Supply units that serve forward positions carry ammunition, water and casualty gear by hand over the last kilometres, under observation. They need a four-wheeled unmanned ground vehicle, driven by radio, that takes this load over dirt, sand, snow and mud. A vehicle builder will make 200 a year and sell them to these units, whose own workshops repair them.

The operator drives by picture, so the view must be high. Tracks are narrow, so the vehicle must turn round where it stands. A stop button on the vehicle, a lost radio link or a program fault must cut the drive and hold the vehicle. A dead vehicle must be pushed or towed away.

It must take the units' quad wheels: tyres 22 x 10-10 (560 mm across, 240 mm wide), four M10 x 1.25 studs on a 110 mm circle. It also carries their camera head (1.2 kg, four M6 holes at 100 x 100 mm) and flat satellite terminal (1.2 kg, 298 x 259 mm).

| Need | Target or limit |
|---|---|
| Payload | 300 kg |
| Cargo footprint | 900 x 750 mm |
| Top speed | 20 km/h |
| Range, laden, firm dirt | 30 km |
| Short climb, and parking, laden | 45 % slope |
| Side slope, laden | 30 % |
| Turning | within a 2.2 m wide path |
| Length, width, height | 1,800 x 1,450 x 1,650 mm at most |
| Empty mass | 360 kg at most |
| Ground clearance | 140 mm; 200 mm over the middle 500 mm |
| Camera's line of sight | 1,250 mm up or more |
| Supply | 48 V, about 11.5 kW for driving |
| Energy change in the field | 5 minutes, no tools, no lift over 25 kg |
| Reaction to a stop | 0.5 s |
| Drive life | 2,000 h |
| Air | -30 to +40 °C |
| Works cost | €16,000 |

## Design

**What the ground does to it**

1. **Load cases.** I budget 280 kg empty. The pieces as detailed add up to nearer 320 kg by estimate, so I check loads at 620 kg laden, or 6.1 kN.
   - Rough ground: 3 g, which is 620 / 4 x 9.81 x 3 = 4.6 kN on a wheel.
   - Obstacle: one wheel takes the whole laden weight, 6.1 kN, fore and aft.
   - 45 % slope: 2.5 kN of weight plus about 0.45 kN of rolling drag, near 3 kN of pull.

**Turning in its own length**

2. **Skid steering, one motor to a wheel.** Steered front wheels lose. The vehicle would turn about its rear axle line, and with a 950 mm wheelbase the front tyres reach 1,230 mm ahead of that, more than half of the 2.2 m path. Skidding needs a short wheelbase and a wide track, so I take 950 and 1,050 mm. The tyre corners, taken as square, then sweep a circle of about 2.0 m, and nothing else reaches further out.

3. **Turning moment.** Peak pull is 4 x 298 N m / 0.28 m = 4.26 kN, and at half the track it gives 2.2 kN m. Dragging the tyres sideways takes 6.1 kN x 0.475 m = 2.9 kN m times the friction. It therefore turns on the spot laden up to a friction of about 0.77. Dirt allows that; dry asphalt may not.

**Keeping motors out of the mud**

4. **Drop gearboxes.** A motor in line with the wheel would have its underside at 218 mm and fill the room of the axle. Two spur stages (20:100 and 18:90) lift its axis 175 mm above the wheel's, so its body stays above 390 mm. The price is a case that hangs to 158 mm beside each wheel.

5. **Torque and speed.** The bought motor gives 6 N m steady and 12.7 N m peak. Through 25:1 at 94 % that is 141 and 298 N m. At 4,750 rpm the wheel turns at 190 rpm, or 20 km/h. Steady pull is 2.0 kN, enough for about a 25 % slope; 45 % uses the peak rating.

6. **Shafts and bearings.** The wheel shaft is 42CrMo4 and runs in two 30207 taper rollers. At the outer one an obstacle gives 6.1 kN x 96 mm / 4.2 cm³ = 140 MPa. The layshaft runs in sealed 6201 bearings, because their 32 mm rings just pass the final gear: 108 - 91.5 - 16 = 0.5 mm. So it is pressed together on the bench and slides in complete.

7. **Gear case.** Left and right cases are needed, 400 of each a year. Die-casting tools don't suit the cost aim at that number, so they are sand cast in A356, with 7 mm walls, a 13 mm sump and 1.5° of draft, and milled at the joints and bores. The screws of mount, guard and hub end in blind holes, so they come out without draining the oil.

**Two axles, not four arms**

8. **Rigid axles on swing arms.** Independent suspension needs four arms. Two rigid axles need only two, which serves the cost aim, and the clearance under them changes by no more than about 20 mm over the travel, as they pitch with their arms. Each axle rolls ±8° on a 75 x 4 mm S355 spindle and has about 80 mm of bounce.

9. **Spindle.** An obstacle at one wheel yaws the axle: 6.1 kN x 0.525 m = 3.2 kN m. The spindle yields at 15.0 cm³ x 355 MPa = 5.3 kN m.

10. **Roll.** The coil-overs stand only 422 mm apart at their feet and give 2 x 32 N/mm x (220 mm)² = 3.1 kN m/rad an axle. That is soft under a high load. Preloaded rubber buffers at 147 mm radius add 230 N/mm x (147 mm)² = 5.0 kN m/rad, with one of them squeezed.

**A hull that a workshop can weld**

11. **Folded sheet.** Press tools don't pay at 200 a year. The skin is 1.5 mm S235, the deck 2 mm, and the keel and belly 3 mm, laser cut, folded and MIG welded. The welded axles and swing arms are S355. The thin skin also serves the mass limit.

12. **Energy.** One 5 kWh pack would weigh about 42 kg, too much for one person. Two 21 kg packs lie flat under a hatch in the cargo floor, between the wheels. A groove lets each in one way round only.

13. **Hatch.** Four 25 mm aluminium tubes carry the cargo to bearers over two frame tubes. At 3 g each overhangs by 262 mm under 2.7 N/mm: 92 N m, or about 95 MPa. A frame tube alone sees about 310 of its 355 MPa. Welds soften the ribs' 6063-T6 to about 65 MPa, so the stitches must stay out of the middle 400 mm.

14. **Sensor arch.** A single mast would need a wide head for the terminal. Two hoops of 20 mm tube, 160 mm apart, carry terminal and camera side by side, and unbolt with eight M8 screws.

**Power, stopping and leads**

15. **Supply.** Four controllers at 60 A and 48 V draw 11.5 kW. They are screwed to the keel's walls for cooling.

16. **Stopping.** The stop button opens both the contactor and the 24 V supply of the spring-applied brakes. The vehicle board does the same when the link is lost, and a watchdog when the program fails. The brakes hold 4 x 10 N m x 25 / 0.28 m = 3.6 kN. A latching hand release on each lets a dead vehicle roll; the tow eye is at the tail.

17. **Leads.** Motor leads hang in bows from the axles to plugs on the keel. The looms that leave the electrics bay for nose and tail pass split M25 glands with their plugs on, and run under the deck in lanes, each held by two clips.

**Making**

- Sheet: laser and press brake. Tubes: sawn, some mitred or coped.
- Bush seats are bored, and lug holes reamed in line, after welding.
- Gears: 16MnCr5, hobbed, case-hardened and ground. Shafts, hubs and housings: turned.
- Bought: motors, brakes, controllers, packs, coil-overs, wheels, lamps, buffers.

**Assembly and service**

1. Weld and coat hull, axles, arms and arch.
2. Build the drives on the bench; the motor goes on after the lid, from outside, and comes off with the gearbox shut. The wheel hub goes on last.
3. Hang the drives on their dowels, bolt them to the axles, then fit guards, braces and arms.
4. Fit lamps, controllers, tray and looms.
5. Hang the coil-overs from the hull, lift the axles into them, push in the hinge spigots and plug in the motors.
6. Fit wheels, arch, packs and hatch.
7. Test brakes, stop and lost link with the wheels lifted.

**Check against the brief**

| Target | Verdict |
|---|---|
| Payload 300 kg | The sums above pass but for the hatch's welds; to be tested |
| Cargo footprint | Room met: 1,022 x 850 mm; it rests on the hatch's ribs, 820 x 415 mm; packers for the deck beyond, 31 mm lower, aren't in the model yet |
| 20 km/h | 20.1 km/h on the full 280 mm radius, less on squashed tyres: to be tested; if short, a faster motor |
| 30 km | To be tested; 5.0 kWh allows a drag of about 8 % of the weight |
| 45 % slope | Pull and parking force are enough in total; grip, with little weight on the uphill wheels, and how long the motors bear it are to be tested. The downhill pair pulls only 2.1 of 3 kN and holds 1.8 of 2.5 kN: the uphill pair's grip must be worked out before release, and motors and brakes strengthened if it falls short |
| 30 % side slope | To be tested |
| Turning | Width met: about 2.0 m; turning on the spot laden is to be tested |
| Size | Met: about 1,600 x 1,290 x 1,475 mm |
| Mass | Met: 280 kg budget, about 320 kg by piece; to be weighed |
| Clearance | At ride height 158 mm, and 226 mm in the middle. At full bump the pitched axles leave about 153 and 207 mm. All are less the squash of the tyres, for which the last two leave 13 and 7 mm: to be tested, and the gear cases' sumps and the axle box raised if it is more |
| Line of sight | Met: about 1,420 mm |
| Supply | Met: 48 V, 11.5 kW |
| Energy change | Lift met, 21 kg; time to be tested |
| Stop in 0.5 s | To be tested |
| Drive life | To be tested; about 3,000 h estimated for the layshaft bearing at steady torque |
| -30 to +40 °C | To be tested, with gear oil 75W-90: the 80W-90 now specified is rated only to -26 °C |
| Wheels and equipment | Met: studs M10 x 1.25 on 110 mm, camera holes 100 x 100 mm, tray for 298 x 259 mm |
| Cost | Not costed; rigid axles, folded sheet, sand castings and bought motors serve it |

Still open: the cargo must come off before the packs do; the buyer must say whether the 5 minutes include that. The layshaft's outboard bearing has an estimated static safety of only 1.2 at peak torque; shocks call for about 1.5, so it must be stronger.

Trade-offs I accept: the gear cases are the first things to touch a stone. At full roll with one damper right in, a tyre comes within about 20 mm of the hull.

design.py (build123d, millimetres) builds the pieces and their assembly, and ends with product, the parts list, where each made piece names the folder of its shop programs. Its other words: bodies: what moves as one, the first standing still; joins: how the copies of a body hold; joints: a tree, each at 0 in the pose drawn; stops: copies that meet at the end of a range; loops: pins that close a linkage; couples: gears, screws, belts and cables; rolls: how it runs on the floor; springs: their two ends; cables: drawn only; order: each copy with the way it comes from, and how far; show: about six seconds of the product at work; along: threaded on before the wire is fixed; bends: pressed aside as the other moves; carries: the load of its use; yearly: how many are made in a year; spec: the ratings, loads, sizes and flows of such a product; drives: what moves each axis; tools: tool points with their payload. Part 1 of 5:

FILE: design.py
"""A skid-steered 4 x 4 cargo robot on two rigid axles. The nose points to -y; the robot's left is +x."""
import math

from build123d import *
from build123d.topology import SkipClean


# ---- Running gear
WHEELBASE, TRACK = 950, 1050
TYRE_R, TYRE_W, LUG_HEIGHT, TREAD_PITCHES = 280, 240, 12, 13
RIM_R, RIM_W, RIM_FLANGE_R, RIM_DISC = 127, 203, 141, 4  # 10 x 8 inch rim
STUD_CIRCLE, WHEEL_PILOT = 110, 60  # 4 x 110 quad wheel, M10 x 1.25 studs
AXLE_Y = -WHEELBASE / 2  # the rear axle is the front one turned half round

# ---- Hull: sizes to the inside of the skin
MESH, SKIN, PLATE, THICK = 1, 1.5, 2, 3  # the S355 sheet is the cold-forming grade, S355MC
CLINCH = {4: (5.4, 7.9, 2), 6: (8.7, 11, 4)}  # self-clinching nuts: hole, body and height
HALF, RIM_Z, SHOULDER_Z, SHOULDER_X, LEDGE_X = 494, 828, 814, 472, 425
DECK_Z, BULKHEAD_Y, COAMING_Z = 690, 522, 870
WHEEL_ARCH_Y, KNEE_Z = 350, 615
FLOOR_X, FLOOR_Y, FLOOR_Z = 450, 210, 545
SLOPE = (WHEEL_ARCH_Y - FLOOR_Y) / (DECK_Z - FLOOR_Z)
KNEE_Y = FLOOR_Y + (KNEE_Z - FLOOR_Z) * SLOPE
NOSE_X, NOSE_Y, NOSE_TOP, NOSE_BOTTOM, CORNER_Y = 225, -765, 722, 583, -610
HOOD_X, HOOD_Y, HOOD_FLANGE = 322, -650, 40
HOOD_SCREWS = [(-250, -626), (250, -626)]
BELLY_X, BELLY_Y, BELLY_Z, BELLY_RETURN = 110, -686, 400, 30
GRILLE_SLOTS, GRILLE_TOP, GRILLE_PITCH, GRILLE_SLOT, GRILLE_LONG, GRILLE_STEP = 4, 657, 17, 7, 334, 24
WINDOW = [(240, 688), (448, 688), (240, 606)]  # x and z of the lamp window's corners
LATCH_SCREWS_Z, LATCH_HOOK_Z = (672, 690), 728
SHELF_Z, SHELF_TAB, SHELF_TAB_HOLE, SHELF_TABS = 700, (34, 30), 20, (335, -562)  # the lamps hang from a shelf, screwed to a tab at this x of the nose and one at this y of the wing
HEADLIGHT, DRIVING_LAMP, IR_LAMP = (272, -712, 650, 78), (352, -675, 668, 48), (410, -647, 679, 28)  # x, y of the lens, z, diameter
SIDE_CAMERA = (420, -565)
CAMERA_TILT = 60  # degrees down: the wheel cameras see the tyre's tread and the ground ahead of it
LAMP_STUD_BACK = 24
LAMP_DEPTH, LAMP_PLUG = 46, (8, 14, 12)  # pin, width and length of the plug
VIDEO_PLUG, VIDEO_ELBOW = (12, 16, 22), 22  # M12: pin, diameter and length, and how far the elbow reaches
TAIL_X, TAIL_Y, TAIL_CORNER_Y, TAIL_Z = 400, 740, 660, 712
STOP_BUTTON, CHARGE_SOCKET, ISOLATOR, ARCH_SOCKET = (-345, 770), (-260, 770), (260, 770), (370, 692)
KEEL_X, KEEL_Y, KEEL_Z = 110, 205, 403
KEEL_OPENING = (170, 370)
RIB_X, BUFFER_Y, BUFFER_PLATE_Z = 70, 585, 507  # the bump buffer first touches at 5.2 degrees of bounce
BUFFER = (50, 50, 10, 28)  # diameter, height, thread and stud of the bump and roll buffers
FRAME_TUBE, FRAME_WALL, FRAME_X = 30, 1.5, 140
TOW_EYE, TOW_Y, TOW_Z = 6, 757, DECK_Z + 6
GLAND_RISE = 100  # the glands stand at this height on the floor's slope, each at an x and an end of the hull
POWER_GLANDS, ARCH_GLAND, CHARGE_GLAND, STOP_GLAND = [(5, 1), (50, 1)], (95, 1), (-50, 1), (-95, 1)
LAMP_GLANDS, CAMERA_GLANDS = [(40, -1), (-40, -1)], [(85, -1), (-85, -1)]
GLAND_D, VENT_D, PANEL_PLAY = 25, 16, 0.4  # an M25 nut is 23.4 clear, so each loom passes nut, floor and seal with its plugs on
GLAND_SEAL, GLAND_THREAD, VENT = 1.5, 10, (200, 1)  # the seals are squeezed from 1.8
BIG_LEAD, SMALL_LEAD, CLIP_RUBBER, CLIP_BAND, CLIP_FOOT = 14, 9, 2.5, 13, (24, 2)  # the leads with their anti-chafe sleeves, and the rubber-sleeved clips that hold them under the deck
LANES_Y, CLIPS_X, CLIPS_Y = (466, 434, 402), 190, 495  # the leads run outward in these lanes, and then endward, well outside the springs
ISOLATOR_STUDS = 15
LANES = {  # each gland's lead: its diameter, its lane, and the x at which it leaves the deck
    POWER_GLANDS[0]: (BIG_LEAD, LANES_Y[0], ISOLATOR[0] - ISOLATOR_STUDS), POWER_GLANDS[1]: (BIG_LEAD, LANES_Y[1], ISOLATOR[0] + ISOLATOR_STUDS), ARCH_GLAND: (BIG_LEAD, LANES_Y[2], 310),
    CHARGE_GLAND: (BIG_LEAD, LANES_Y[0], CHARGE_SOCKET[0]), STOP_GLAND: (SMALL_LEAD, LANES_Y[1], STOP_BUTTON[0]),
    **{g: (SMALL_LEAD, lane, math.copysign(x, g[0])) for glands, lane, x in ((LAMP_GLANDS, LANES_Y[0], 235), (CAMERA_GLANDS, LANES_Y[1], 275)) for g in glands}}
DRAINS = [(x, y) for x in (-200, 200) for y in (-505, 505)]
BIG_GLANDS, SMALL_GLANDS = [[g for g, lane in LANES.items() if lane[0] == d] for d in (BIG_LEAD, SMALL_LEAD)]

# ---- Cargo bay, rails and arch
HATCH, HATCH_T, HATCH_LIP, HATCH_GAP, HATCH_OPENING_Y, BATTERY_PAD = (840, 496), 2, 22, 4, 430, 12
HATCH_RIB, HATCH_RIB_WALL, HATCH_RIB_LENGTH, HATCH_RIB_PITCH, HATCH_RIBS = 25, 1.5, 820, 130, 4
BEARER = (16, 426)  # as high as the squeezed gasket
GASKET_INSIDE, GASKET_W, GASKET = (810, 434), 8, 6
PAD_SIZE, PADS_Y = (100, 24, 4), 178  # the battery pads and their corners
HATCH_SCREWS_X, HATCH_SCREWS_Y, HATCH_FERRULE, HATCH_PIN, HATCH_PIN_HEAD = 330, 236, 10, 10, 16
HATCH_SCREWS = [(k * HATCH_SCREWS_X, s * HATCH_SCREWS_Y) for k in (-1, 0, 1) for s in (-1, 1)]
HATCH_PINS = [(s * HATCH_SCREWS_X / 2, s * HATCH_SCREWS_Y) for s in (-1, 1)]
BOSS_D, BOSS_HEAD, BOSS_LENGTH, BOSS_THREAD = 12, 20, 19, (12, 15)  # depth of thread and of tap drill
TUBE, TUBE_WALL = 20, 1.5
RAIL_X, RAIL_REAR_Y, POSTS_Y, REAR_POST_X = 440, 720, (-470, -160, 150, 460), 215
RAIL_FRONT_Y, RAIL_Z = -BULKHEAD_Y + PLATE / 2, COAMING_Z + TUBE / 2
TABS_X = (-324, -108, 108, 324)
STRAP_W, STRAP_T, FRONT_LOOPS_X, BUCKLES_X = 25, 1.5, (-320, -80, 135), (-405, -360, 395)
STRAPS_Y, LOOPS_Y = (-350, -420, 420), (-270, -210, -90, -10, 80, 230, 310)
HOOPS_Y, ARCH_TOP, ARCH_EAVE, ARCH_KNEE, ARCH_FOOT, ARCH_LEAN, ARCH_SLOPE = (640, 800), 1339, 1278, 1130, 716, 20, 20
ARCH_X = HALF + SKIN + THICK + TUBE / 2
ARCH_RIDGE_X = ARCH_X - (ARCH_TOP - ARCH_EAVE) / math.tan(math.radians(ARCH_SLOPE))
ARCH_Y, ARCH_ROOF, RUNG_Z, RUNG_X = sum(HOOPS_Y) / 2, ARCH_TOP + TUBE / 2, 1215, 200
FOOT_BOLTS = [(y, z) for y in (365, 590) for z in (738, 795)]
ANTENNA, ANTENNA_Y, ANTENNA_SCREW_X = (298, 259, 44), 695, 120
CAMERA_X, CAMERA_FEET, CAMERA_MOUNT_H = -274, (100, 100), 20
CORNER_BOX_X, CORNER_BOX_Z, AERIAL_X, PUCK_X = -440, 1239, -428, 445

# ---- Axle, drawn at the front
WEB, WEB_SPAN = 4, 292  # the two cross plates and the room between them
WEB_Y = AXLE_Y - WEB_SPAN / 2 - WEB  # front face
BOX_X, BOX_BOTTOM, BOX_TOP, BEAM_BOTTOM, BEAM_TOP, BEAM_X, BEAM_DEPTH = 145, 226, 322, 335, 398, 135, 59
END_PLATE = 6
BEAM_WINDOWS = [(175, 340, 22, 18), (214, 340, 16, 10)]  # x, z, width and height
PIVOT_Z, HINGE_Y = 317, -45  # roll axis, and the swing arm's hinge
ARM_TUBE, ARM_WALL, HINGE_WALL, HINGE_SLEEVE, HINGE_SLEEVE_WALL, ARM_LUG = 75, 4, 4.5, 30, 6, 6  # the spindle yields at 5.3 kN m, 10 kN on one wheel
COPE_D, ARM_PLATE = ARM_TUBE + 0.3, (62, 165)  # the spindle's saddle on the hinge tube; half the width of the plates over it, and their length
HINGE_BOLT, LUG_EDGE = 280, 30  # the bolt's length, and the metal round its axis
SPIGOT_D, SPIGOT_PLAY, SPIGOT_LENGTH, SPIGOT_SEAT, SPIGOT_FLANGE = 20, 0.04, 18, 14, (32, 5)  # the seat is its bore's depth in the sleeve
SLEEVE_D, SLEEVE_WALL, SLEEVE_SEAT, SLEEVE_RELIEF, BUSH_LENGTH, BUSH_FLANGE, HINGE_SEAT = 90, 5, 82, 84, 30, 5, 67
SEAT_LENGTH, SEAT_STOCK, SEAT_LEAD_IN = BUSH_LENGTH + 2, 0.5, 0.8  # the bush seats are bored after welding, the second located on the first, which takes this much a side
SLEEVE_LENGTH = WEB_SPAN + 2 * WEB + 4
END_PLAY, FORK_PLAY, THRUST_PLATE, THRUST_D = 0.4, 0.4, 6, 96  # a fork is so much wider than what its bolt draws it onto
DUST_CORD, DUST_GAP, PIVOT_SEAL, HINGE_SEAL = 4, 3.2, 85, 44  # O-rings round the bushes' thrust faces: cord, squeezed height and bores
STOP_PLATE, STOP_TOP, STOP_WIDTH, ROLL_RADIUS = 3, 52, 64, 147  # the channel that carries the roll buffers, inside
ROLL_PAD, ROLL_PRELOAD, ROLL_GUSSET = (60, 72, 6), 2, 80
REAR_WEB_BOTTOM = 260
PIVOT_END = SLEEVE_LENGTH / 2 + BUSH_FLANGE + END_PLAY
HINGE_SPAN = 2 * (KEEL_X + THICK)
HINGE_LENGTH = HINGE_SPAN - 2 * (BUSH_FLANGE + END_PLAY)
THRUST_SCREWS = (32, 24)
ROLL, DROOP, BUMP = 8, 3.4, 7.5  # degrees: 25 mm down and 56 up at the wheels when empty, of which the payload takes 14
EYE_WIDTH = 26
EYE_GAP = EYE_WIDTH + FORK_PLAY  # the lugs are welded with a spacer between them, as are those of the swing arms, and their insides are masked
EYE_Y = WEB_Y + WEB + EYE_GAP / 2
LOWER_EYE, UPPER_EYE = (211, EYE_Y, 383), (142, EYE_Y, 746)
SHOCK_LENGTH = math.dist(LOWER_EYE, UPPER_EYE)
SHOCK_OUT, SHOCK_IN, SPRING_TOP, SPRING_LENGTH = 33, 71, 44, 261  # with the whole roll and a damper right in, the tyre stays clear of the hull
SPRING_WIRE, SPRING_D, SPRING_COILS, SPRING_FREE = 8, 58, 10.5, 299  # 32 N/mm
HELPER_WIRE, HELPER_COILS = 4.5, 5  # 8.5 N/mm: shut by the empty hull, it opens as the axle droops
BRACE_D, BRACE_END_D, BRACE_TAPER, ROD_END_REACH, ROD_END_W = 28, 16, 40, 48, 24
BRACE_Y = WEB_Y + BEAM_DEPTH + ROD_END_W / 2
BRACE_LOW, BRACE_HIGH = (112, BRACE_Y, 370), (308, BRACE_Y, 552)
PAD_D, PAD_H, PAD_Y = 62, 8, WEB_Y + 27
GUARD_X, GUARD_TOP = (272, 368), 537
PLATE_RIB_X, PLATE_RIB_Z, PLATE_RIB = (328, 386), 270, 14
BIG_BOLT, SMALL_BOLT, WEB_BOLTS = (314, 292), (314, 255), [(264, 292), (264, 255)]  # x and z
GUARD_BOLTS = [(357, 339), (357, 377), (338, 419), (345, 474), (314, 474), (345, 506), (314, 506)]

# ---- Wheel drive: z runs outward along the wheel's axis from the case's joint face
JOINT_X, LID, CASE_DEPTH, CASE_WALL, CASE_SUMP, CASE_FLOOR, CASE_DRAFT = 300, 12, 64, 7, 13, 9, 1.5  # the sump is the wall that meets the ground
CASE_SIDE, CASE_KNEE, CASE_TOP, CASE_TOP_X, CASE_BOTTOM, CASE_BOTTOM_X, CASE_HIP = 147, 160, 240, 91, -122, 48, -48
FIRST_MODULE, FIRST_PINION, FIRST_WHEEL = 1.5, 20, 100  # 5 : 1
FINAL_MODULE, FINAL_PINION, FINAL_WHEEL = 2, 18, 90  # 5 : 1, so 25 : 1 in all
FINAL_SHIFT = 0.25  # profile shift, plus on the pinion and minus on the gear, whose tips then let the layshaft's bearing pass
BACKLASH = 0.1
FIRST_CENTRES, FINAL_CENTRES = FIRST_MODULE * (FIRST_PINION + FIRST_WHEEL) / 2, FINAL_MODULE * (FINAL_PINION + FINAL_WHEEL) / 2
FINAL_ANGLE = 65  # the layshaft lies at this angle from +x, and the motor plumb above the wheel
LAYSHAFT = (FINAL_CENTRES * math.cos(math.radians(FINAL_ANGLE)), FINAL_CENTRES * math.sin(math.radians(FINAL_ANGLE)))
FIRST_ANGLE = math.degrees(math.acos(-LAYSHAFT[0] / FIRST_CENTRES))
MOTOR_Y = LAYSHAFT[1] + FIRST_CENTRES * math.sin(math.radians(FIRST_ANGLE))
PINION_Z, FIRST_TEETH_Z, FIRST_HUB_Z = (3, 21), (5, 15), (3, 24)
LAY_TEETH_Z, FINAL_TEETH_Z, FINAL_HUB_Z = (24, 47), (26.5, 44.5), (14, 52)
LAY_BEARING, LAY_BEARINGS_Z, LAY_SEAT, LAY_RELIEF = (12, 32, 10), (-8, 49), 22, 26  # 6201, sealed and greased for life
LAY_SHOULDER, LAY_BOSS = 18, 51  # the shaft's shoulders bear on the inner rings only; the case's boss round the outboard bearing
LAY_JOURNAL, LAY_FLOAT = LAY_BEARING[0] + 0.01, 0.3  # k5, and the end play that keeps the lid from loading the bearings
HUB_BEARING, HUB_CUPS_Z = (35, 72, 18.25), (70.25, 120)  # 30207; the backs of the two cups
SEAL = (50, 72, 8)  # DIN 3760 AS
HOUSING_Z, HOUSING_SPIGOT, HOUSING_FLANGE, HOUSING_FLANGE_T, HOUSING_D, HOUSING_CIRCLE = (52, 150), 84, 124, 10, 86, 104
HUB_PAD_Z, HUB_THREAD = 46.5, (12, 14)  # the face of the boss round the housing; depth of thread and of tap drill
HUB_Z, HUB_FLANGE_Z, HUB_FLANGE_D, SHAFT_Z = (153, 192), (176, 188), 136, (3, 215)
GEAR_BORE, HUB_SEAT, HUB_TAPER, COLLAR_END = 34, 38, 1 / 10, 152  # the hub's seat is so thick at its key's middle
CONE_INSET, SPACER_D, TAB_WASHER = 1.25, 40, 1.25
PRESS, GEAR_PRESS, CONE_PRESS, CUP_PRESS, LEAD_IN = 0.02, 0.04, 0.01, 0.06, 0.5  # the cones' seats are k6
O_RING, O_RING_GROOVE = 2.5, (80, 57, 60.15)  # cord; the groove's diameter and sides
LID_POCKETS, LID_POCKET_DEPTH = [(0, -13, 190), (-96, 130, 72), (96, 130, 72), (-62, 62, 100), (92, 55, 56)], 9
KEYS = {"wheel": (10, 8, 32, 5, 3.3), "layshaft": (6, 6, 20, 3.5, 2.8), "motor": (5, 5, 16, 3, 2.3), "tab": (6, 6, 23, 5)}  # DIN 6885 A, and the tab washer's slot: width, height, length, depth in shaft and hub
KEYS_Z = {"gear": 33, "hub": 172, "layshaft": 13.3, "motor": 12, "tab": 11.5}
MOTOR_D, MOTOR_LENGTH, MOTOR_SPIGOT, MOTOR_CIRCLE, MOTOR_SHAFT, MOTOR_FLANGE = 124, 135, 50, 135, 14, 9
BRAKE_D, BRAKE_LENGTH, BRAKE_CIRCLE, BRAKE_GRIP = 112, 55, 96, 40
LEVER, LEVER_THROW = 95, 40
LID_SCREWS = [(s * x, y) for s in (-1, 1) for x, y in ((45, -116), (118, -62.2), (141, 112), (141, 157), (68, 234))]
DOWELS = [(0, CASE_BOTTOM + 6), (0, CASE_TOP - 6)]
DOWEL_HOLE, DOWEL_SLOT = 6.02, 7  # in the lid: a hole for the upper dowel, and for the lower a slot that points at it
MOUNT_X, MOUNT_THREAD = 132, (19, 21)  # the bolts pass the lid into blind bosses of the case; depth of thread and of tap drill
MOUNT_BOLTS = [(s * MOUNT_X, y) for s in (-1, 1) for y in (-38, 68)]
MOUNT_DOWELS, MOUNT_DOWEL = [(-MOUNT_X, 12), (MOUNT_X, 12)], (10, 24)
GUARD_THREADS = {6: (11, 12.5), 10: (17, 19.5), 12: (19, 22)}  # the guard's blind holes, by size: depth of thread and of tap drill
PORT_WALL, BOSS_COVER = 12, 5  # the wall at the oil plugs and the breather, and the least metal round a hole
BREATHER = (0, 32)  # x and z, on the case's top
OIL_LEVEL, OIL_PLUG, DRAIN_UP = 30, 14, 18  # the first gear dips 8 deep; the drain lies so far up the slanting wall
PITCH = {3: 0.5, 4: 0.7, 5: 0.8, 6: 1, 8: 1.25, 10: 1.5, 12: 1.75, OIL_PLUG: 1.5}

# ---- Electrics inside the hull
BATTERY, BATTERY_X, BATTERY_PLUG, BATTERY_PLUG_LENGTH = (240, 390, 143), 280, (160, 630), 55
BATTERY_PLAY, FENCE_PLAY, BATTERY_KEY_Y, BATTERY_KEY = 4, 0.5, 120, (14, 30)  # in the deck's opening and between the fences; the groove's place, depth and width
FENCE, FENCE_FLARE = (160, 20), (18, 20)  # length and height; the flare's length and angle
CONTROLLER, CONTROLLER_Y, CONTROLLER_Z, CONTROLLER_SCREWS = (45, 170, 90), 95, 486, 140
MOTOR_SOCKET_X, MOTOR_SOCKET, MOTOR_PLUG, SOCKET_SEAL = 25, (56, 28), (64, 110), (62, 2.5)  # size M58; diameters and lengths, and the O-ring against the keel
MOTOR_BOW = 100  # each motor's lead swings so far out beyond its plug, and is then slack at full droop
SUPPLY_PLUG_X, SUPPLY_PLUG, SIGNAL_PLUG_X, SIGNAL_PLUG = -71, (22, 40, 24), -48, (16, 24, 16)
TRAY, TRAY_POSTS, TRAY_Z = (240, 260), [(x, y) for x in (-98, 98) for y in (-150, 150)], FLOOR_Z - SKIN + 12
UNITS = {"Fuse block": (0, 0), "Converter 12 V": (-78, 10), "Converter 24 V": (-78, 90), "Relay box": (-78, -78), "Contactor": (78, 95), "Radio": (78, 22)}
UNIT_HEIGHT = {"Fuse block": 34, "Converter 12 V": 32, "Converter 24 V": 32, "Relay box": 36, "Contactor": 68, "Radio": 26}
UNIT_SOCKETS = {"Converter 12 V": [(20, 0)], "Converter 24 V": [(20, 0)], "Relay box": [(-20, 24), (20, 24), (20, -24)], "Radio": [(-24, -14)]}
UNIT_PLUG, AERIAL_PLUG = (14, 20, 18), (6, 9, 18)
RADIO_PORTS = {"Radio plug": (UNIT_PLUG, [(26, 16)]), "Video plug": (VIDEO_PLUG, [(28, -18), (2, -18)]), "Aerial plug": (AERIAL_PLUG, [(-3, 16), (-26, 16)])}  # the arch's loom, both wheel cameras, and the cellular and navigation coax
UNIT_SCREWS = 44
BOARD, BOARD_AT, BOARD_HOLES, BOARD_T = (110, 80), (79, -72), (100, 70), 1.6
BOARD_Z = TRAY_Z + 10
BOARD_PLUGS = {"supply": (-28, 32), "stop": (-7, 32), "contactor": (11, 32), "relay": (29, 32), "right lamps": (-22, -32), "left lamps": (18, -32), "radio": (46, -12), "bus": (46, 12)}


# ---- Helpers
UP = (Align.CENTER, Align.CENTER, Align.MIN)
DOWN = (Align.CENTER, Align.CENTER, Align.MAX)


def both(half):
    """A symmetric outline from its right half."""
    return [*half, *[(-p[0], *p[1:]) for p in reversed(half)]]


def circle_of(d, count, start=0):
    return [(d / 2 * math.cos(math.radians(start + 360 * k / count)), d / 2 * math.sin(math.radians(start + 360 * k / count))) for k in range(count)]


def corners_of(size):
    return [(x * size[0] / 2, y * size[1] / 2) for x in (-1, 1) for y in (-1, 1)]


def toward(at, axis, x_dir=None):
    """The place at a point whose z points along axis."""
    return Location(Plane(origin=at, z_dir=axis, x_dir=x_dir))


def normal_of(points):
    return sum((a.cross(b) for a, b in zip(points, points[1:] + points[:1])), Vector()).normalized()


def folded(facets, t, side, r=0):
    """Sheet of thickness t on flat facets, bent at an inside radius r (else t) along each edge that two of them share. side: the way the metal lies from the first facet."""
    facets = [[Vector(p) for p in f] for f in facets]
    if normal_of(facets[0]).dot(Vector(side)) < 0:
        facets[0].reverse()
    index = lambda f, p: next((k for k, q in enumerate(f) if (p - q).length < 1e-6), None)
    back, bends = [[0] * len(f) for f in facets], []
    for j, child in enumerate(facets[1:], 1):
        i, a = next((i, a) for i, f in enumerate(facets[:j]) for a in range(len(f)) if None not in (index(child, f[a - 1]), index(child, f[a])))
        p, q = facets[i][a - 1], facets[i][a]
        if (child[index(child, p) - 1] - q).length > 1e-6:
            child.reverse()
        n, m = normal_of(facets[i]), normal_of(child)
        convex = n.cross(m).dot(q - p) > 0
        angle, radius = n.get_angle(m), (r or t) + (0 if convex else t)
        back[i][a] = back[j][index(child, p)] = radius * math.tan(math.radians(angle / 2))
        bends.append((i, a, j, index(child, p), (q - p).normalized(), angle, radius if convex else -radius))
    flats = []
    for f, cut in zip(facets, back):
        n, flat = normal_of(f), []
        for k, p in enumerate(f):
            u, v = (p - f[k - 1]).normalized(), (f[(k + 1) % len(f)] - p).normalized()
            flat.append(p + (v * cut[k] - u * cut[(k + 1) % len(f)]) / u.cross(v).dot(n))
        flats.append(flat)
    with BuildPart() as sheet:
        for flat in flats:
            plane = Plane(origin=flat[0], z_dir=normal_of(flat))
            with BuildSketch(plane):
                Polygon(*[tuple(plane.to_local_coords(p))[:2] for p in flat], align=None)
            extrude(amount=t)
        for i, a, j, b, way, angle, radius in bends:
            start, n = flats[i][a - 1], normal_of(flats[i])
            low = max(0, (flats[j][b] - start).dot(way))
            high = min((flats[i][a] - start).dot(way), (flats[j][b - 1] - start).dot(way))
            with BuildSketch(Plane(origin=start + way * low, x_dir=way, z_dir=way.cross(n))):
                Rectangle(high - low, t, align=Align.MIN)
            revolve(axis=Axis(start - n * radius, way if radius > 0 else -way), revolution_arc=angle)
    return sheet.part


def turned(*profile):
    """The body of revolution about z of a profile of (diameter, z) points."""
    with BuildPart() as body:
        with BuildSketch(Plane.XZ):
            Polygon(*[(d / 2, z) for d, z in profile], align=None)
        revolve(axis=Axis.Z)
    return body.part


def square_tube(length, start=0, end=0, size=TUBE, wall=TUBE_WALL):
    """Square tube from z = 0 to length on its axis; each end face rises by its mitre angle toward +x."""
    with BuildPart() as tube:
        with BuildSketch(Plane.XY.offset(-size)):
            RectangleRounded(size, size, 2 * wall)
            RectangleRounded(size - 2 * wall, size - 2 * wall, wall, mode=Mode.SUBTRACT)
        extrude(amount=length + 2 * size)
        split(bisect_by=Plane.XY.rotated((0, -start, 0)), keep=Keep.TOP)
        split(bisect_by=Plane(origin=(0, 0, length), z_dir=Plane.XY.rotated((0, -end, 0)).z_dir), keep=Keep.BOTTOM)
    return tube.part


def front_plane(y):
    """A sketch plane at y with the vehicle's x and z; it looks forward."""
    return Plane.XZ.offset(-y)


# ---- Hull: laser-cut and folded steel, welded corner to corner
def cheek(x, z):
    """The point at x and z on the nose's slanting corner."""
    sweep = (CORNER_Y - NOSE_Y) / (HALF - NOSE_X)
    rake = (HOOD_Y - NOSE_Y - (HOOD_X - NOSE_X) * sweep) / (RIM_Z - NOSE_TOP)
    return (x, NOSE_Y + (x - NOSE_X) * sweep + max(z - NOSE_TOP, 0) * rake, z)


def tail(x, z):
    """The point at x and z on the tail's corner."""
    return (x, TAIL_CORNER_Y + (HALF - x) * (TAIL_Y - TAIL_CORNER_Y) / (HALF - TAIL_X), z)


def slope_place(x, end):
    """The place of a gland on the inside of the floor's slope; z points out of the hull."""
    return toward((x, end * (FLOOR_Y + GLAND_RISE * SLOPE), FLOOR_Z + GLAND_RISE), (0, end, -SLOPE), (1, 0, 0))


LAMP_PANEL = Plane(origin=(NOSE_X, NOSE_Y, 0), x_dir=(HALF - NOSE_X, CORNER_Y - NOSE_Y, 0), z_dir=(CORNER_Y - NOSE_Y, NOSE_X - HALF, 0))
WINDOW_CORNERS = [tuple(LAMP_PANEL.to_local_coords(Vector(cheek(x, z))))[:2] for x, z in WINDOW]


def side_facets(front, rear, *foot):
    """Wall, shoulder and ledge of a length of the hull's side; front and rear give the point of that end at x and z."""
    shoulder, rim, ledge = [[front(x, z), rear(x, z)] for x, z in ((HALF, SHOULDER_Z), (SHOULDER_X, RIM_Z), (LEDGE_X, RIM_Z))]
    return [[*shoulder, *foot], shoulder + rim[::-1], rim + ledge[::-1]]


def make_left_side():
    seam = lambda x, z: (x, -WHEEL_ARCH_Y, z)
    knee = [(HALF, KNEE_Y, KNEE_Z), (HALF, -KNEE_Y, KNEE_Z)]
    facets = side_facets(seam, tail, tail(HALF, TAIL_Z), (HALF, BULKHEAD_Y, DECK_Z), (HALF, WHEEL_ARCH_Y, DECK_Z), *knee, seam(HALF, DECK_Z))
    with BuildPart() as side:
        add(folded([*facets, knee + [(FLOOR_X, -FLOOR_Y, FLOOR_Z), (FLOOR_X, FLOOR_Y, FLOOR_Z)]], SKIN, (1, 0, 0), r=4))
        with BuildSketch(Plane.YZ.offset(HALF)):
            with Locations(*FOOT_BOLTS):
                Circle(4.5)
        extrude(amount=SKIN, mode=Mode.SUBTRACT)
    return side.part


def make_right_side():
    return mirror(make_left_side(), Plane.YZ)


def make_left_wing():
    """The side over the front wheel, from the nose to a seam at the wheel arch."""
    seam = lambda x, z: (x, -WHEEL_ARCH_Y, z)
    with BuildPart() as wing:
        add(folded(side_facets(cheek, seam, seam(HALF, DECK_Z), cheek(HALF, DECK_Z), cheek(HALF, NOSE_TOP)), SKIN, (1, 0, 0), r=4))
    return wing.part


def make_right_wing():
    return mirror(make_left_wing(), Plane.YZ)


def bay_openings():
    """The three openings under the hatch: a battery on each side, the electrics between them. A tongue lets each pack in one way round only."""
    deep, wide = BATTERY_KEY
    with BuildSketch() as openings:
        RectangleRounded(2 * FRAME_X - FRAME_TUBE - 2, HATCH_OPENING_Y, 8)
        with Locations((-BATTERY_X, 0), (BATTERY_X, 0)):
            RectangleRounded(BATTERY[0] + 2 * BATTERY_PLAY, BATTERY[1] + 2 * BATTERY_PLAY, 6)
        with Locations(*[(s * (BATTERY_X + BATTERY[0] / 2), s * BATTERY_KEY_Y) for s in (-1, 1)]):
            RectangleRounded(2 * (deep - BATTERY_PLAY), wide - 2 * BATTERY_PLAY, 3, mode=Mode.SUBTRACT)
    return openings.sketch


def make_deck():  # cargo floor with both bulkheads
    bulkhead = lambda y: both([(HALF, y, DECK_Z), (HALF, y, SHOULDER_Z - 2), (SHOULDER_X - 1, y, RIM_Z), (LEDGE_X, y, RIM_Z), (LEDGE_X, y, COAMING_Z)])
    with BuildPart() as deck:
        add(folded([both([(HALF, -BULKHEAD_Y, DECK_Z), (HALF, BULKHEAD_Y, DECK_Z)]), bulkhead(-BULKHEAD_Y), bulkhead(BULKHEAD_Y)], PLATE, (0, 0, 1)))
        with BuildSketch(Plane.XY.offset(DECK_Z)):
            add(bay_openings())
            with Locations(*HATCH_SCREWS):
                Circle(BOSS_D / 2 + 0.5)
            with Locations(*HATCH_PINS):
                Circle(HATCH_PIN / 2 + 0.1)
            with Locations(*DRAINS):
                Circle(6)
        extrude(amount=PLATE, mode=Mode.SUBTRACT)
        with BuildSketch(front_plane(-BULKHEAD_Y + PLATE)):
            with Locations(*[(x, COAMING_Z) for x in FRONT_LOOPS_X + BUCKLES_X]):
                RectangleRounded(STRAP_W + 5, 12, 2)  # straps pass under the rail
        extrude(amount=PLATE, mode=Mode.SUBTRACT)
    return deck.part


def make_floor():
    slope = lambda end: both([(FLOOR_X, end * FLOOR_Y, FLOOR_Z), (HALF, end * KNEE_Y, KNEE_Z), (HALF, end * WHEEL_ARCH_Y, DECK_Z)])
    with BuildPart() as floor:
        add(folded([both([slope(-1)[0], slope(1)[0]]), slope(-1), slope(1)], SKIN, (0, 0, -1)))
        with BuildSketch(Plane.XY.offset(FLOOR_Z)):
            RectangleRounded(*KEEL_OPENING, 10)
            with Locations(*TRAY_POSTS):
                Circle(7.1 / 2)  # M5 clinch standoffs
        extrude(amount=-SKIN, mode=Mode.SUBTRACT)
        for glands, d in ((LANES, GLAND_D), ([VENT], VENT_D)):
            with Locations(*[slope_place(*g) for g in glands]):
                Cylinder((d + PANEL_PLAY) / 2, SKIN, align=UP, mode=Mode.SUBTRACT)
    return floor.part


def make_keel():  # holds the motor controllers and carries the swing arms
    wall = lambda x: [(x, -KEEL_Y, KEEL_Z), (x, KEEL_Y, KEEL_Z), (x, KEEL_Y, FLOOR_Z - SKIN), (x, -KEEL_Y, FLOOR_Z - SKIN)]
    with BuildPart() as keel:
        add(folded([both(wall(KEEL_X)[:2]), wall(KEEL_X), wall(-KEEL_X)], THICK, (0, 0, -1)))
        with BuildSketch(Plane.YZ):
            with Locations((-CONTROLLER_Y, CONTROLLER_Z), (CONTROLLER_Y, CONTROLLER_Z)):
                with GridLocations(CONTROLLER_SCREWS, 0, 2, 1):
                    Circle(5.5 / 2)
            with Locations(*both([(CONTROLLER_Y - MOTOR_SOCKET_X, CONTROLLER_Z)])):
                Circle(MOTOR_SOCKET[0] / 2 + 0.5)
        extrude(amount=2 * KEEL_X, both=True, mode=Mode.SUBTRACT)
    return keel.part


def make_keel_end():
    with BuildPart() as end:
        Box(2 * KEEL_X, FLOOR_Z - SKIN - KEEL_Z, SKIN, align=(Align.CENTER, Align.MIN, Align.MIN))
    return end.part


def make_arm_lug(hole=SPIGOT_D):  # both swing arms hinge in it; the holes of both lugs are reamed in line after welding
    with BuildPart() as lug:
        with BuildSketch() as outline:
            Polygon(*both([(-HINGE_Y + 22, -LUG_EDGE), (120, KEEL_Z - PIVOT_Z), (120, KEEL_Z - PIVOT_Z + 40)]), align=None)
            fillet(outline.vertices(), 12)
            with Locations((HINGE_Y, 0), (-HINGE_Y, 0)):
                Circle(hole / 2, mode=Mode.SUBTRACT)
            with Locations((0, 52)):
                SlotOverall(96, 44, mode=Mode.SUBTRACT)
        extrude(amount=ARM_LUG)
    return lug.part


FRAME_MITRE = math.degrees(math.atan(SLOPE))
FRAME_LENGTH = 2 * WHEEL_ARCH_Y - FRAME_TUBE * math.tan(math.radians(FRAME_MITRE))


def make_frame_tube():  # under the deck
    return square_tube(FRAME_LENGTH, -FRAME_MITRE, FRAME_MITRE, FRAME_TUBE, FRAME_WALL)


def make_nose():
    panel = lambda s: [(s * x, y, z) for x, y, z in (cheek(NOSE_X, NOSE_BOTTOM), cheek(NOSE_X, NOSE_TOP), cheek(HALF, NOSE_TOP), cheek(HALF, DECK_Z))]
    with BuildPart() as nose:
        add(folded([both(panel(1)[:2]), panel(1), panel(-1)], SKIN, (0, -1, 0)))
        with BuildSketch(front_plane(NOSE_Y)):
            for k in range(GRILLE_SLOTS):
                with Locations((0, GRILLE_TOP - k * GRILLE_PITCH)):
                    SlotOverall(GRILLE_LONG - k * GRILLE_STEP, GRILLE_SLOT)
            with Locations(*[(0, z) for z in LATCH_SCREWS_Z]):
                Circle(CLINCH[4][0] / 2)
        extrude(amount=SKIN, mode=Mode.SUBTRACT)
        with BuildSketch(LAMP_PANEL) as window:
            Polygon(*WINDOW_CORNERS[::-1], align=None)
            fillet(window.vertices(), 2)
        cut = extrude(amount=2 * SKIN, both=True, mode=Mode.SUBTRACT)
        mirror(cut, Plane.YZ, mode=Mode.SUBTRACT)
    return nose.part


def make_lamp_mesh():
    """Diamond mesh behind the lamp window."""
    (u0, top), (u1, _), (_, bottom) = WINDOW_CORNERS
    wide, high, wire, lap = 13, 20, 1.3, 6
    inside = lambda u, v: v < top + 2 - high / 4 and (u - u0) / (u1 - u0) + (top - v) / (top - bottom) < 0.97
    cells = [(u0 + wide / 2 * (i + 1), top - high / 2 * j - 7) for i in range(36) for j in range(8) if (i + j) % 2 == 0]
    with BuildPart() as mesh:
        with BuildSketch():
            Polygon((u0 - lap, bottom - 2 * lap), (u1 + lap, top - lap), (u1 + lap, top + lap), (u0 - lap, top + lap), align=None)
            with Locations(*[c for c in cells if inside(*c)]):
                a, b = wide / 2 - wire * 0.6, high / 2 - wire * 0.9
                Polygon((a, 0), (0, b), (-a, 0), (0, -b), align=None, mode=Mode.SUBTRACT)
        extrude(amount=MESH)
    return mesh.part


CHEEK = [Vector(cheek(x, z)) for x, z in ((NOSE_X, NOSE_TOP), (HALF, NOSE_TOP), (HALF, SHOULDER_Z), (SHOULDER_X, RIM_Z), (HOOD_X, RIM_Z))]
CHEEK_PLANE = Plane(origin=CHEEK[0], x_dir=CHEEK[1] - CHEEK[0], z_dir=normal_of(CHEEK))


def make_cheek():
    with BuildPart() as plate:
        with BuildSketch():
            Polygon(*[tuple(CHEEK_PLANE.to_local_coords(p))[:2] for p in CHEEK], align=None)
        extrude(amount=SKIN)
    return plate.part


def make_nose_top():
    with BuildPart() as top:
        with BuildSketch():
            Polygon(*both([cheek(HOOD_X + 9, RIM_Z)[:2], cheek(LEDGE_X, RIM_Z)[:2], (LEDGE_X, -BULKHEAD_Y)]), align=None)
            with Locations(*HOOD_SCREWS):
                Circle(CLINCH[6][0] / 2, mode=Mode.SUBTRACT)
        extrude(amount=SKIN)
    return top.part


HOOD_RAKE = (HOOD_Y - NOSE_Y) / (RIM_Z - NOSE_TOP)


def make_hood():
    """The lid over the lamps and the front coil-overs: two screws at the back, the latch in front."""
    top = (HOOD_X - 2, HOOD_Y + SKIN * HOOD_RAKE, RIM_Z + SKIN)
    with BuildPart() as hood:
        add(folded([both([(NOSE_X - 2, NOSE_Y, NOSE_TOP), top]), both([top, (top[0], HOOD_Y + HOOD_FLANGE, top[2])])], SKIN, (0, -1, 1)))
        with BuildSketch(Plane.XY.offset(top[2])):
            with Locations(*HOOD_SCREWS):
                Circle(3.3)
        extrude(amount=SKIN, mode=Mode.SUBTRACT)
    return hood.part


def make_latch_hook():
    """Welded on the hood; the latch's loop pulls down on it."""
    on_hood = lambda z: (NOSE_Y + (z - NOSE_TOP) * HOOD_RAKE - SKIN * math.hypot(1, HOOD_RAKE), z)
    with BuildPart() as hook:
        with BuildSketch(Plane.YZ):
            Polygon(on_hood(NOSE_TOP + 1.5), on_hood(NOSE_TOP + 20), (NOSE_Y - 4, LATCH_HOOK_Z + 7), (NOSE_Y - 4, LATCH_HOOK_Z), (NOSE_Y - 10, LATCH_HOOK_Z),
                    (NOSE_Y - 11, LATCH_HOOK_Z + 3), (NOSE_Y - 15, LATCH_HOOK_Z + 3), (NOSE_Y - 15, NOSE_TOP + 1.5), align=None)
        extrude(amount=THICK / 2, both=True)
    return hook.part


def make_belly():
    """The skid plate in front of the axle."""
    edge = lambda s: [(s * NOSE_X, NOSE_Y, NOSE_BOTTOM), (s * BELLY_X, BELLY_Y, BELLY_Z)]
    flange = lambda s: edge(s) + [(x, y + BELLY_RETURN, z) for x, y, z in edge(s)[::-1]]
    with BuildPart() as belly:
        add(folded([both(edge(1)), flange(1), flange(-1)], THICK, (0, -1, 0)))
    return belly.part


BRIDGE_Y = (-WEB_Y - WEB / 2, -WEB_Y - WEB * 1.5 - EYE_GAP)  # the plates on each side of the coil-overs' upper eyes
BRIDGE_LAP = 30


def rib(outline, window):
    """A lengthwise rib, drawn in distance from the hull's middle and z, slotted for the two shock bridges."""
    with BuildPart() as plate:
        with BuildSketch():
            Polygon(*outline, align=None)
            with Locations(*[(y, RIM_Z) for y in BRIDGE_Y]):
                Rectangle(WEB + 0.2, 2 * BRIDGE_LAP + 0.4, mode=Mode.SUBTRACT)
            with BuildSketch(mode=Mode.SUBTRACT) as hole:
                Polygon(*window, align=None)
                fillet(hole.vertices(), 15)
        extrude(amount=THICK / 2, both=True)
    return plate.part


RIB_BACK = [(BULKHEAD_Y, RIM_Z), (BULKHEAD_Y, DECK_Z), (BUFFER_Y - 36, BUFFER_PLATE_Z), (BUFFER_Y + 50, BUFFER_PLATE_Z)]


def make_nose_rib():
    low = 470
    belly = -NOSE_Y - (NOSE_BOTTOM - low) * (BELLY_Y - NOSE_Y) / (NOSE_BOTTOM - BELLY_Z)
    return rib([*RIB_BACK, (belly - 25, low), (belly, low), (-NOSE_Y, NOSE_BOTTOM), (-NOSE_Y, NOSE_TOP - 4), (-HOOD_Y - 4, RIM_Z)], [(560, 720), (584, 552), (700, 552), (725, 600), (725, 720)])


def make_tail_rib():
    return rib([*RIB_BACK, (TAIL_Y, TAIL_Z), (TAIL_Y, RIM_Z)], [(560, 668), (582, 552), (618, 552), (678, 668)])


def make_shock_bridge():
    x, z = UPPER_EYE[0], UPPER_EYE[2]
    with BuildPart() as bridge:
        with BuildSketch() as outline:
            Polygon(*both([(RIB_X + 15, RIM_Z - 2 * BRIDGE_LAP), (x - 16, z - 18), (x + 16, z - 18), (x + 45, RIM_Z)]), align=None)
            fillet(outline.vertices().filter_by_position(Axis.Y, 0, RIM_Z - 1), 14)
            with Locations((-x, z), (x, z)):
                Circle(10.5 / 2, mode=Mode.SUBTRACT)
            with Locations((-RIB_X, RIM_Z - 2 * BRIDGE_LAP), (RIB_X, RIM_Z - 2 * BRIDGE_LAP)):
                Rectangle(THICK + 0.2, 2 * BRIDGE_LAP, mode=Mode.SUBTRACT)
            with Locations((0, RIM_Z - BRIDGE_LAP)):
                SlotOverall(100, 28, mode=Mode.SUBTRACT)
        extrude(amount=WEB / 2, both=True)
    return bridge.part


def make_buffer_plate():  # a channel from rib to rib
    x, y, high = RIB_X - THICK / 2, 27, 30
    flange = lambda s: both([(x, s * y, THICK), (x, s * y, high)])
    with BuildPart() as plate:
        add(folded([both([flange(-1)[0], flange(1)[0]]), flange(-1), flange(1)], THICK, (0, 0, -1)))
        Cylinder(BUFFER[2] / 2 + 0.5, THICK, align=UP, mode=Mode.SUBTRACT)
    return plate.part


def make_tow_eye():  # lies between both tail ribs and butts on the bulkhead in line with the deck, so that it takes a pull from any side
    x = RIB_X - THICK / 2
    with BuildPart() as eye:
        with BuildSketch() as outline:
            Polygon(*both([(x, BULKHEAD_Y), (x, TOW_Y - 30), (20, TOW_Y + 34)]), align=None)
            fillet(outline.vertices().group_by(Axis.Y)[-1], 25)
            with Locations((0, TOW_Y)):
                Circle(14, mode=Mode.SUBTRACT)
            with Locations((0, BULKHEAD_Y + 105)):
                RectangleRounded(96, 150, 35, mode=Mode.SUBTRACT)
        extrude(amount=TOW_EYE)
    return eye.part


LAMP_STUDS = [(x, y + LAMP_STUD_BACK) for x, y, _, _ in (HEADLIGHT, DRIVING_LAMP, IR_LAMP)] + [SIDE_CAMERA]
SHELF_WALLS = [(Vector(cheek(SHELF_TABS[0], SHELF_Z)), LAMP_PANEL.z_dir), (Vector(HALF, SHELF_TABS[1], SHELF_Z), Vector(1, 0, 0))]  # where each tab is welded, and the way out
SHELF_SCREWS = [at - out * SHELF_TAB_HOLE for at, out in SHELF_WALLS]


def make_lamp_shelf():  # takes its lamps on the bench, and is screwed in from below
    edge = lambda x: (x, cheek(x, SHELF_Z)[1] + 4)
    with BuildPart() as shelf:
        with BuildSketch():
            Polygon(edge(NOSE_X + 15), edge(HALF - 3), (HALF - 3, -BULKHEAD_Y - 20), (395, -BULKHEAD_Y - 20), (NOSE_X + 15, -665), align=None)
            with Locations(*LAMP_STUDS, *[(p.X, p.Y) for p in SHELF_SCREWS]):
                Circle(3.3, mode=Mode.SUBTRACT)
        extrude(amount=PLATE)
    return shelf.part


def make_shelf_tab():
    with BuildPart() as tab:
        with BuildSketch():
            with Locations((SHELF_TAB_HOLE, 0)):
                Rectangle(*SHELF_TAB, align=(Align.MAX, Align.CENTER))
            Circle(CLINCH[6][0] / 2, mode=Mode.SUBTRACT)
        extrude(amount=THICK)
    return tab.part


def make_tail_panel():
    corner = lambda s: [(s * x, y, z) for x, y, z in (tail(TAIL_X, TAIL_Z), tail(TAIL_X, RIM_Z), tail(SHOULDER_X, RIM_Z), tail(HALF, SHOULDER_Z), tail(HALF, TAIL_Z))]
    with BuildPart() as panel:
        add(folded([both(corner(1)[:2]), corner(1), corner(-1)], SKIN, (0, 1, 0)))
        with BuildSketch(front_plane(TAIL_Y)):
            with Locations(STOP_BUTTON, ISOLATOR):
                Circle(22.3 / 2)  # IEC 60947-5-1 panel holes
            with Locations(CHARGE_SOCKET):
                Circle(30.5 / 2)
            with Locations((UPPER_EYE[0], UPPER_EYE[2]), (-UPPER_EYE[0], UPPER_EYE[2])):
                Circle(15)  # a socket reaches the coil-overs' bolts
        extrude(amount=-SKIN, mode=Mode.SUBTRACT)
    return panel.part


def make_tail_top():
    with BuildPart() as top:
        with BuildSketch():
            Polygon(*both([(LEDGE_X, BULKHEAD_Y), tail(LEDGE_X, RIM_Z)[:2], (TAIL_X, TAIL_Y)]), align=None)
            with Locations(ARCH_SOCKET):
                Circle((GLAND_D + PANEL_PLAY) / 2, mode=Mode.SUBTRACT)
        extrude(amount=SKIN)
    return top.part

def make_battery_stop():  # a fence on each side of a battery; its flare catches the pack wherever the deck's opening lets it down
    (length, high), (flare, angle) = FENCE, FENCE_FLARE
    knee, lip = (length / 2, 0, high), (length / 2, flare * math.sin(math.radians(angle)), high + flare * math.cos(math.radians(angle)))
    with BuildPart() as stop:
        add(folded([both([(length / 2, 0, 0), knee]), both([knee, lip])], PLATE, (0, 1, 0)))
    return stop.part


def make_hatch(ferrule=HATCH_FERRULE - 0.02):  # its two lips stiffen the ends over the gasket and are its grips
    x, y = HATCH[0] / 2 - HATCH_T, HATCH[1] / 2
    lip = lambda s: [(s * x, -y, HATCH_T), (s * x, y, HATCH_T), (s * x, y - 15, HATCH_LIP), (s * x, 15 - y, HATCH_LIP)]
    with BuildPart() as hatch:
        add(folded([both(lip(1)[:2]), lip(1), lip(-1)], HATCH_T, (0, 0, -1), r=4))
        with Locations(*HATCH_SCREWS):
            Cylinder(ferrule / 2, HATCH_T, align=UP, mode=Mode.SUBTRACT)
        with Locations(*HATCH_PINS):
            Cylinder(HATCH_PIN / 2 + 0.4, HATCH_T, align=UP, mode=Mode.SUBTRACT)
    return hatch.part


def make_hatch_rib():  # stitch welded across the hatch; the cargo lies on the ribs, and they carry it over the packs to the bearers
    return square_tube(HATCH_RIB_LENGTH, size=HATCH_RIB, wall=HATCH_RIB_WALL)


def make_hatch_bearer():  # on the deck over each frame tube; the hatch lies on it, so that no load squeezes the gasket further
    with BuildPart() as bearer:
        with BuildSketch():
            RectangleRounded(*BEARER, 4)
        extrude(amount=HATCH_GAP)
    return bearer.part


HATCH_BOSS = [(0, 0), (BOSS_HEAD - 1, 0), (BOSS_HEAD, -0.5), (BOSS_HEAD, -HATCH_GAP), (BOSS_D, -HATCH_GAP), (BOSS_D, 0.5 - BOSS_LENGTH), (BOSS_D - 1, -BOSS_LENGTH), (0, -BOSS_LENGTH)]


def make_hatch_boss():  # welded tight into the deck, its thread blind; the hatch is screwed down on its head
    with BuildPart() as boss:
        add(turned(*HATCH_BOSS))
        Hole(3, BOSS_THREAD[0])
        Hole(2.5, BOSS_THREAD[1])
    return boss.part


HATCH_PIN_PROFILE = [(0, -2), (HATCH_PIN_HEAD, -2), (HATCH_PIN_HEAD, 0), (HATCH_PIN, 0), (HATCH_PIN, 9), (4, 15), (0, 15)]


def make_hatch_pin():  # its head is welded tight under the deck; its point brings the hatch's screws over their threads
    return turned(*HATCH_PIN_PROFILE)


def make_hatch_gasket():  # inside the ring of screws, squeezed from 6 to 4
    with BuildPart() as gasket:
        with BuildSketch():
            RectangleRounded(GASKET_INSIDE[0] + 2 * GASKET_W, GASKET_INSIDE[1] + 2 * GASKET_W, 2 * GASKET_W)
            RectangleRounded(*GASKET_INSIDE, GASKET_W, mode=Mode.SUBTRACT)
        extrude(amount=GASKET)
    return gasket.part


def make_battery_pad():  # under the hatch near its screws, squeezed from 12 to 8
    with BuildPart() as pad:
        with BuildSketch():
            RectangleRounded(*PAD_SIZE)
        extrude(amount=-BATTERY_PAD)
    return pad.part


def make_tray():
    with BuildPart() as tray:
        with BuildSketch() as outline:
            Rectangle(TRAY[0], 2 * TRAY_POSTS[-1][1] + 24)
            with Locations((0, TRAY[1] / 2 + 50), (0, -TRAY[1] / 2 - 50)):
                Rectangle(KEEL_OPENING[0], 100, mode=Mode.SUBTRACT)  # a hand reaches the controllers' plugs here
            fillet(outline.vertices(), 6)
            with Locations(*TRAY_POSTS):
                Circle(5.5 / 2, mode=Mode.SUBTRACT)
            with Locations(*UNITS.values()):
                with GridLocations(UNIT_SCREWS, 0, 2, 1):
                    Circle(4.5 / 2, mode=Mode.SUBTRACT)
            with Locations(BOARD_AT):
                with Locations(*corners_of(BOARD_HOLES[::-1])):
                    Circle(4.2 / 2, mode=Mode.SUBTRACT)  # M3 clinch standoffs
        extrude(amount=PLATE)
    return tray.part


def make_vehicle_board():
    with BuildPart() as board:
        with BuildSketch():
            Rectangle(*BOARD)
            with Locations(*corners_of(BOARD_HOLES)):
                Circle(3.2 / 2, mode=Mode.SUBTRACT)
        extrude(amount=BOARD_T)
    return board.part


# ---- Rails and arch: 20 x 20 tube, sawn and welded
def make_side_rail():
    return square_tube(RAIL_REAR_Y - RAIL_FRONT_Y, -45, 45)


def make_end_rail():
    return square_tube(2 * RAIL_X, -45, 45)


def make_cross_rail():
    return square_tube(2 * RAIL_X - TUBE)


def make_rail_post():
    return square_tube(COAMING_Z - RIM_Z - SKIN)


def make_rail_tab():
    with BuildPart() as tab:
        with BuildSketch():
            RectangleRounded(28, 54, 3, align=(Align.CENTER, Align.MIN))
            with Locations((0, 40)):
                Circle(4, mode=Mode.SUBTRACT)  # for a hook
        extrude(amount=THICK)
    return tab.part


LOWER_LEG = (ARCH_KNEE - ARCH_FOOT) / math.cos(math.radians(ARCH_LEAN))
LEG_SHIFT = LOWER_LEG * math.sin(math.radians(ARCH_LEAN))
RAFTER = (ARCH_TOP - ARCH_EAVE) / math.sin(math.radians(ARCH_SLOPE))
EAVE_MITRE = (90 - ARCH_SLOPE) / 2
RIDGE_HOLES = (ARCH_RIDGE_X - ANTENNA_SCREW_X, ARCH_RIDGE_X + ANTENNA_SCREW_X)


def make_lower_leg():
    return square_tube(LOWER_LEG, ARCH_LEAN, ARCH_LEAN)


def make_upper_leg():
    return square_tube(ARCH_EAVE - ARCH_KNEE, 0, EAVE_MITRE)


def make_rafter():
    return square_tube(RAFTER, -EAVE_MITRE, ARCH_SLOPE / 2)


def make_ridge():
    with BuildPart() as ridge:
        add(square_tube(2 * ARCH_RIDGE_X, -ARCH_SLOPE / 2, ARCH_SLOPE / 2))
        with BuildSketch(Plane.YZ):
            with Locations(*[(0, z) for z in RIDGE_HOLES]):
                Circle(5.5 / 2)
        extrude(amount=TUBE, both=True, mode=Mode.SUBTRACT)
        with BuildSketch(Plane.YZ):
            with Locations(*[(0, z) for z in RIDGE_HOLES]):
                Circle(5)  # the screws' heads pass the lower wall
        extrude(amount=-TUBE, mode=Mode.SUBTRACT)
    return ridge.part


def make_rung():
    return square_tube(HOOPS_Y[1] - HOOPS_Y[0] - TUBE)


def make_arch_foot():
    heel = HOOPS_Y[1] - LEG_SHIFT + 16
    with BuildPart() as foot:
        with BuildSketch() as outline:
            Polygon((335, ARCH_FOOT - 18), (heel - 140, ARCH_FOOT - 18), (heel, ARCH_FOOT - 2), (heel + 44, RIM_Z + 8), (335, RIM_Z + 8), align=None)
            fillet(outline.vertices(), 5)
            with Locations(*FOOT_BOLTS):
                Circle(4.5, mode=Mode.SUBTRACT)
        extrude(amount=THICK / 2, both=True)
    return foot.part


ANTENNA_SCREWS = [(x, y - ANTENNA_Y) for x in (-ANTENNA_SCREW_X, ANTENNA_SCREW_X) for y in HOOPS_Y]


def make_antenna_tray():
    x, y, high = ANTENNA[0] / 2 + 2, ANTENNA[1] / 2 + 2, ANTENNA[2] + 2
    base = both([(x, -y), (x, y)])
    short = lambda a, b: Vector(a) + (Vector(b) - Vector(a)).normalized() * PLATE / 2  # leaves the corners open
    lips = [[a, b, *[short(p, q) + (0, 0, z) for p, q, z in ((b, a, 2 * PLATE), (b, a, high), (a, b, high), (a, b, 2 * PLATE))]] for a, b in zip(base, base[1:] + base[:1])]
    with BuildPart() as tray:
        add(folded([[(*p, 0) for p in base], *lips], PLATE, (0, 0, -1)))
        with BuildSketch():
            with Locations(*ANTENNA_SCREWS):
                Circle(5.5 / 2)
        extrude(amount=-PLATE, mode=Mode.SUBTRACT)
        with BuildSketch(Plane.YZ.offset(x)):
            with Locations((-y + 40, 18)):
                Circle(9)  # the antenna's plug
        extrude(amount=PLATE, mode=Mode.SUBTRACT)
    return tray.part


def make_camera_plate():
    with BuildPart() as plate:
        with BuildSketch():
            RectangleRounded(CAMERA_FEET[0] + 24, HOOPS_Y[1] - HOOPS_Y[0] + 8, 5)
            with Locations(*corners_of(CAMERA_FEET)):
                Circle(3.3, mode=Mode.SUBTRACT)
            Circle(22, mode=Mode.SUBTRACT)
        extrude(amount=THICK)
    return plate.part


CORNER_SCREWS = [(CORNER_BOX_X - 18, -30), (CORNER_BOX_X - 18, 30)]


def make_corner_plate():
    """Roof of the corner box and foot of the aerial."""
    inner, y = -ARCH_X + TUBE / 2, (HOOPS_Y[1] - HOOPS_Y[0]) / 2 + 6
    with BuildPart() as plate:
        with BuildSketch():
            Polygon((inner, -y), (CORNER_BOX_X + 45, -52), (CORNER_BOX_X + 45, 52), (inner, y), align=None)
            with Locations(*CORNER_SCREWS):
                Circle(4.5 / 2, mode=Mode.SUBTRACT)
            with Locations((AERIAL_X, 0)):
                Circle(3.3, mode=Mode.SUBTRACT)
        extrude(amount=THICK)
    return plate.part


def make_puck_plate():
    with BuildPart() as plate:
        with BuildSketch():
            RectangleRounded(56, HOOPS_Y[1] - HOOPS_Y[0] + 8, 5)
            Circle(16.4 / 2, mode=Mode.SUBTRACT)
        extrude(amount=THICK)
    return plate.part


# ---- Axle and swing arm: welded steel
LID_X = JOINT_X - LID


def web_outline(bottom, *top):
    """The right half of a cross plate, in x and z, from under the beam round the box to its top."""
    return [(BOX_X - 15, bottom), (BOX_X, bottom - 13), (BOX_X, BOX_BOTTOM), (LID_X, BOX_BOTTOM), (LID_X, BOX_TOP), *top, (BEAM_X, BEAM_TOP)]
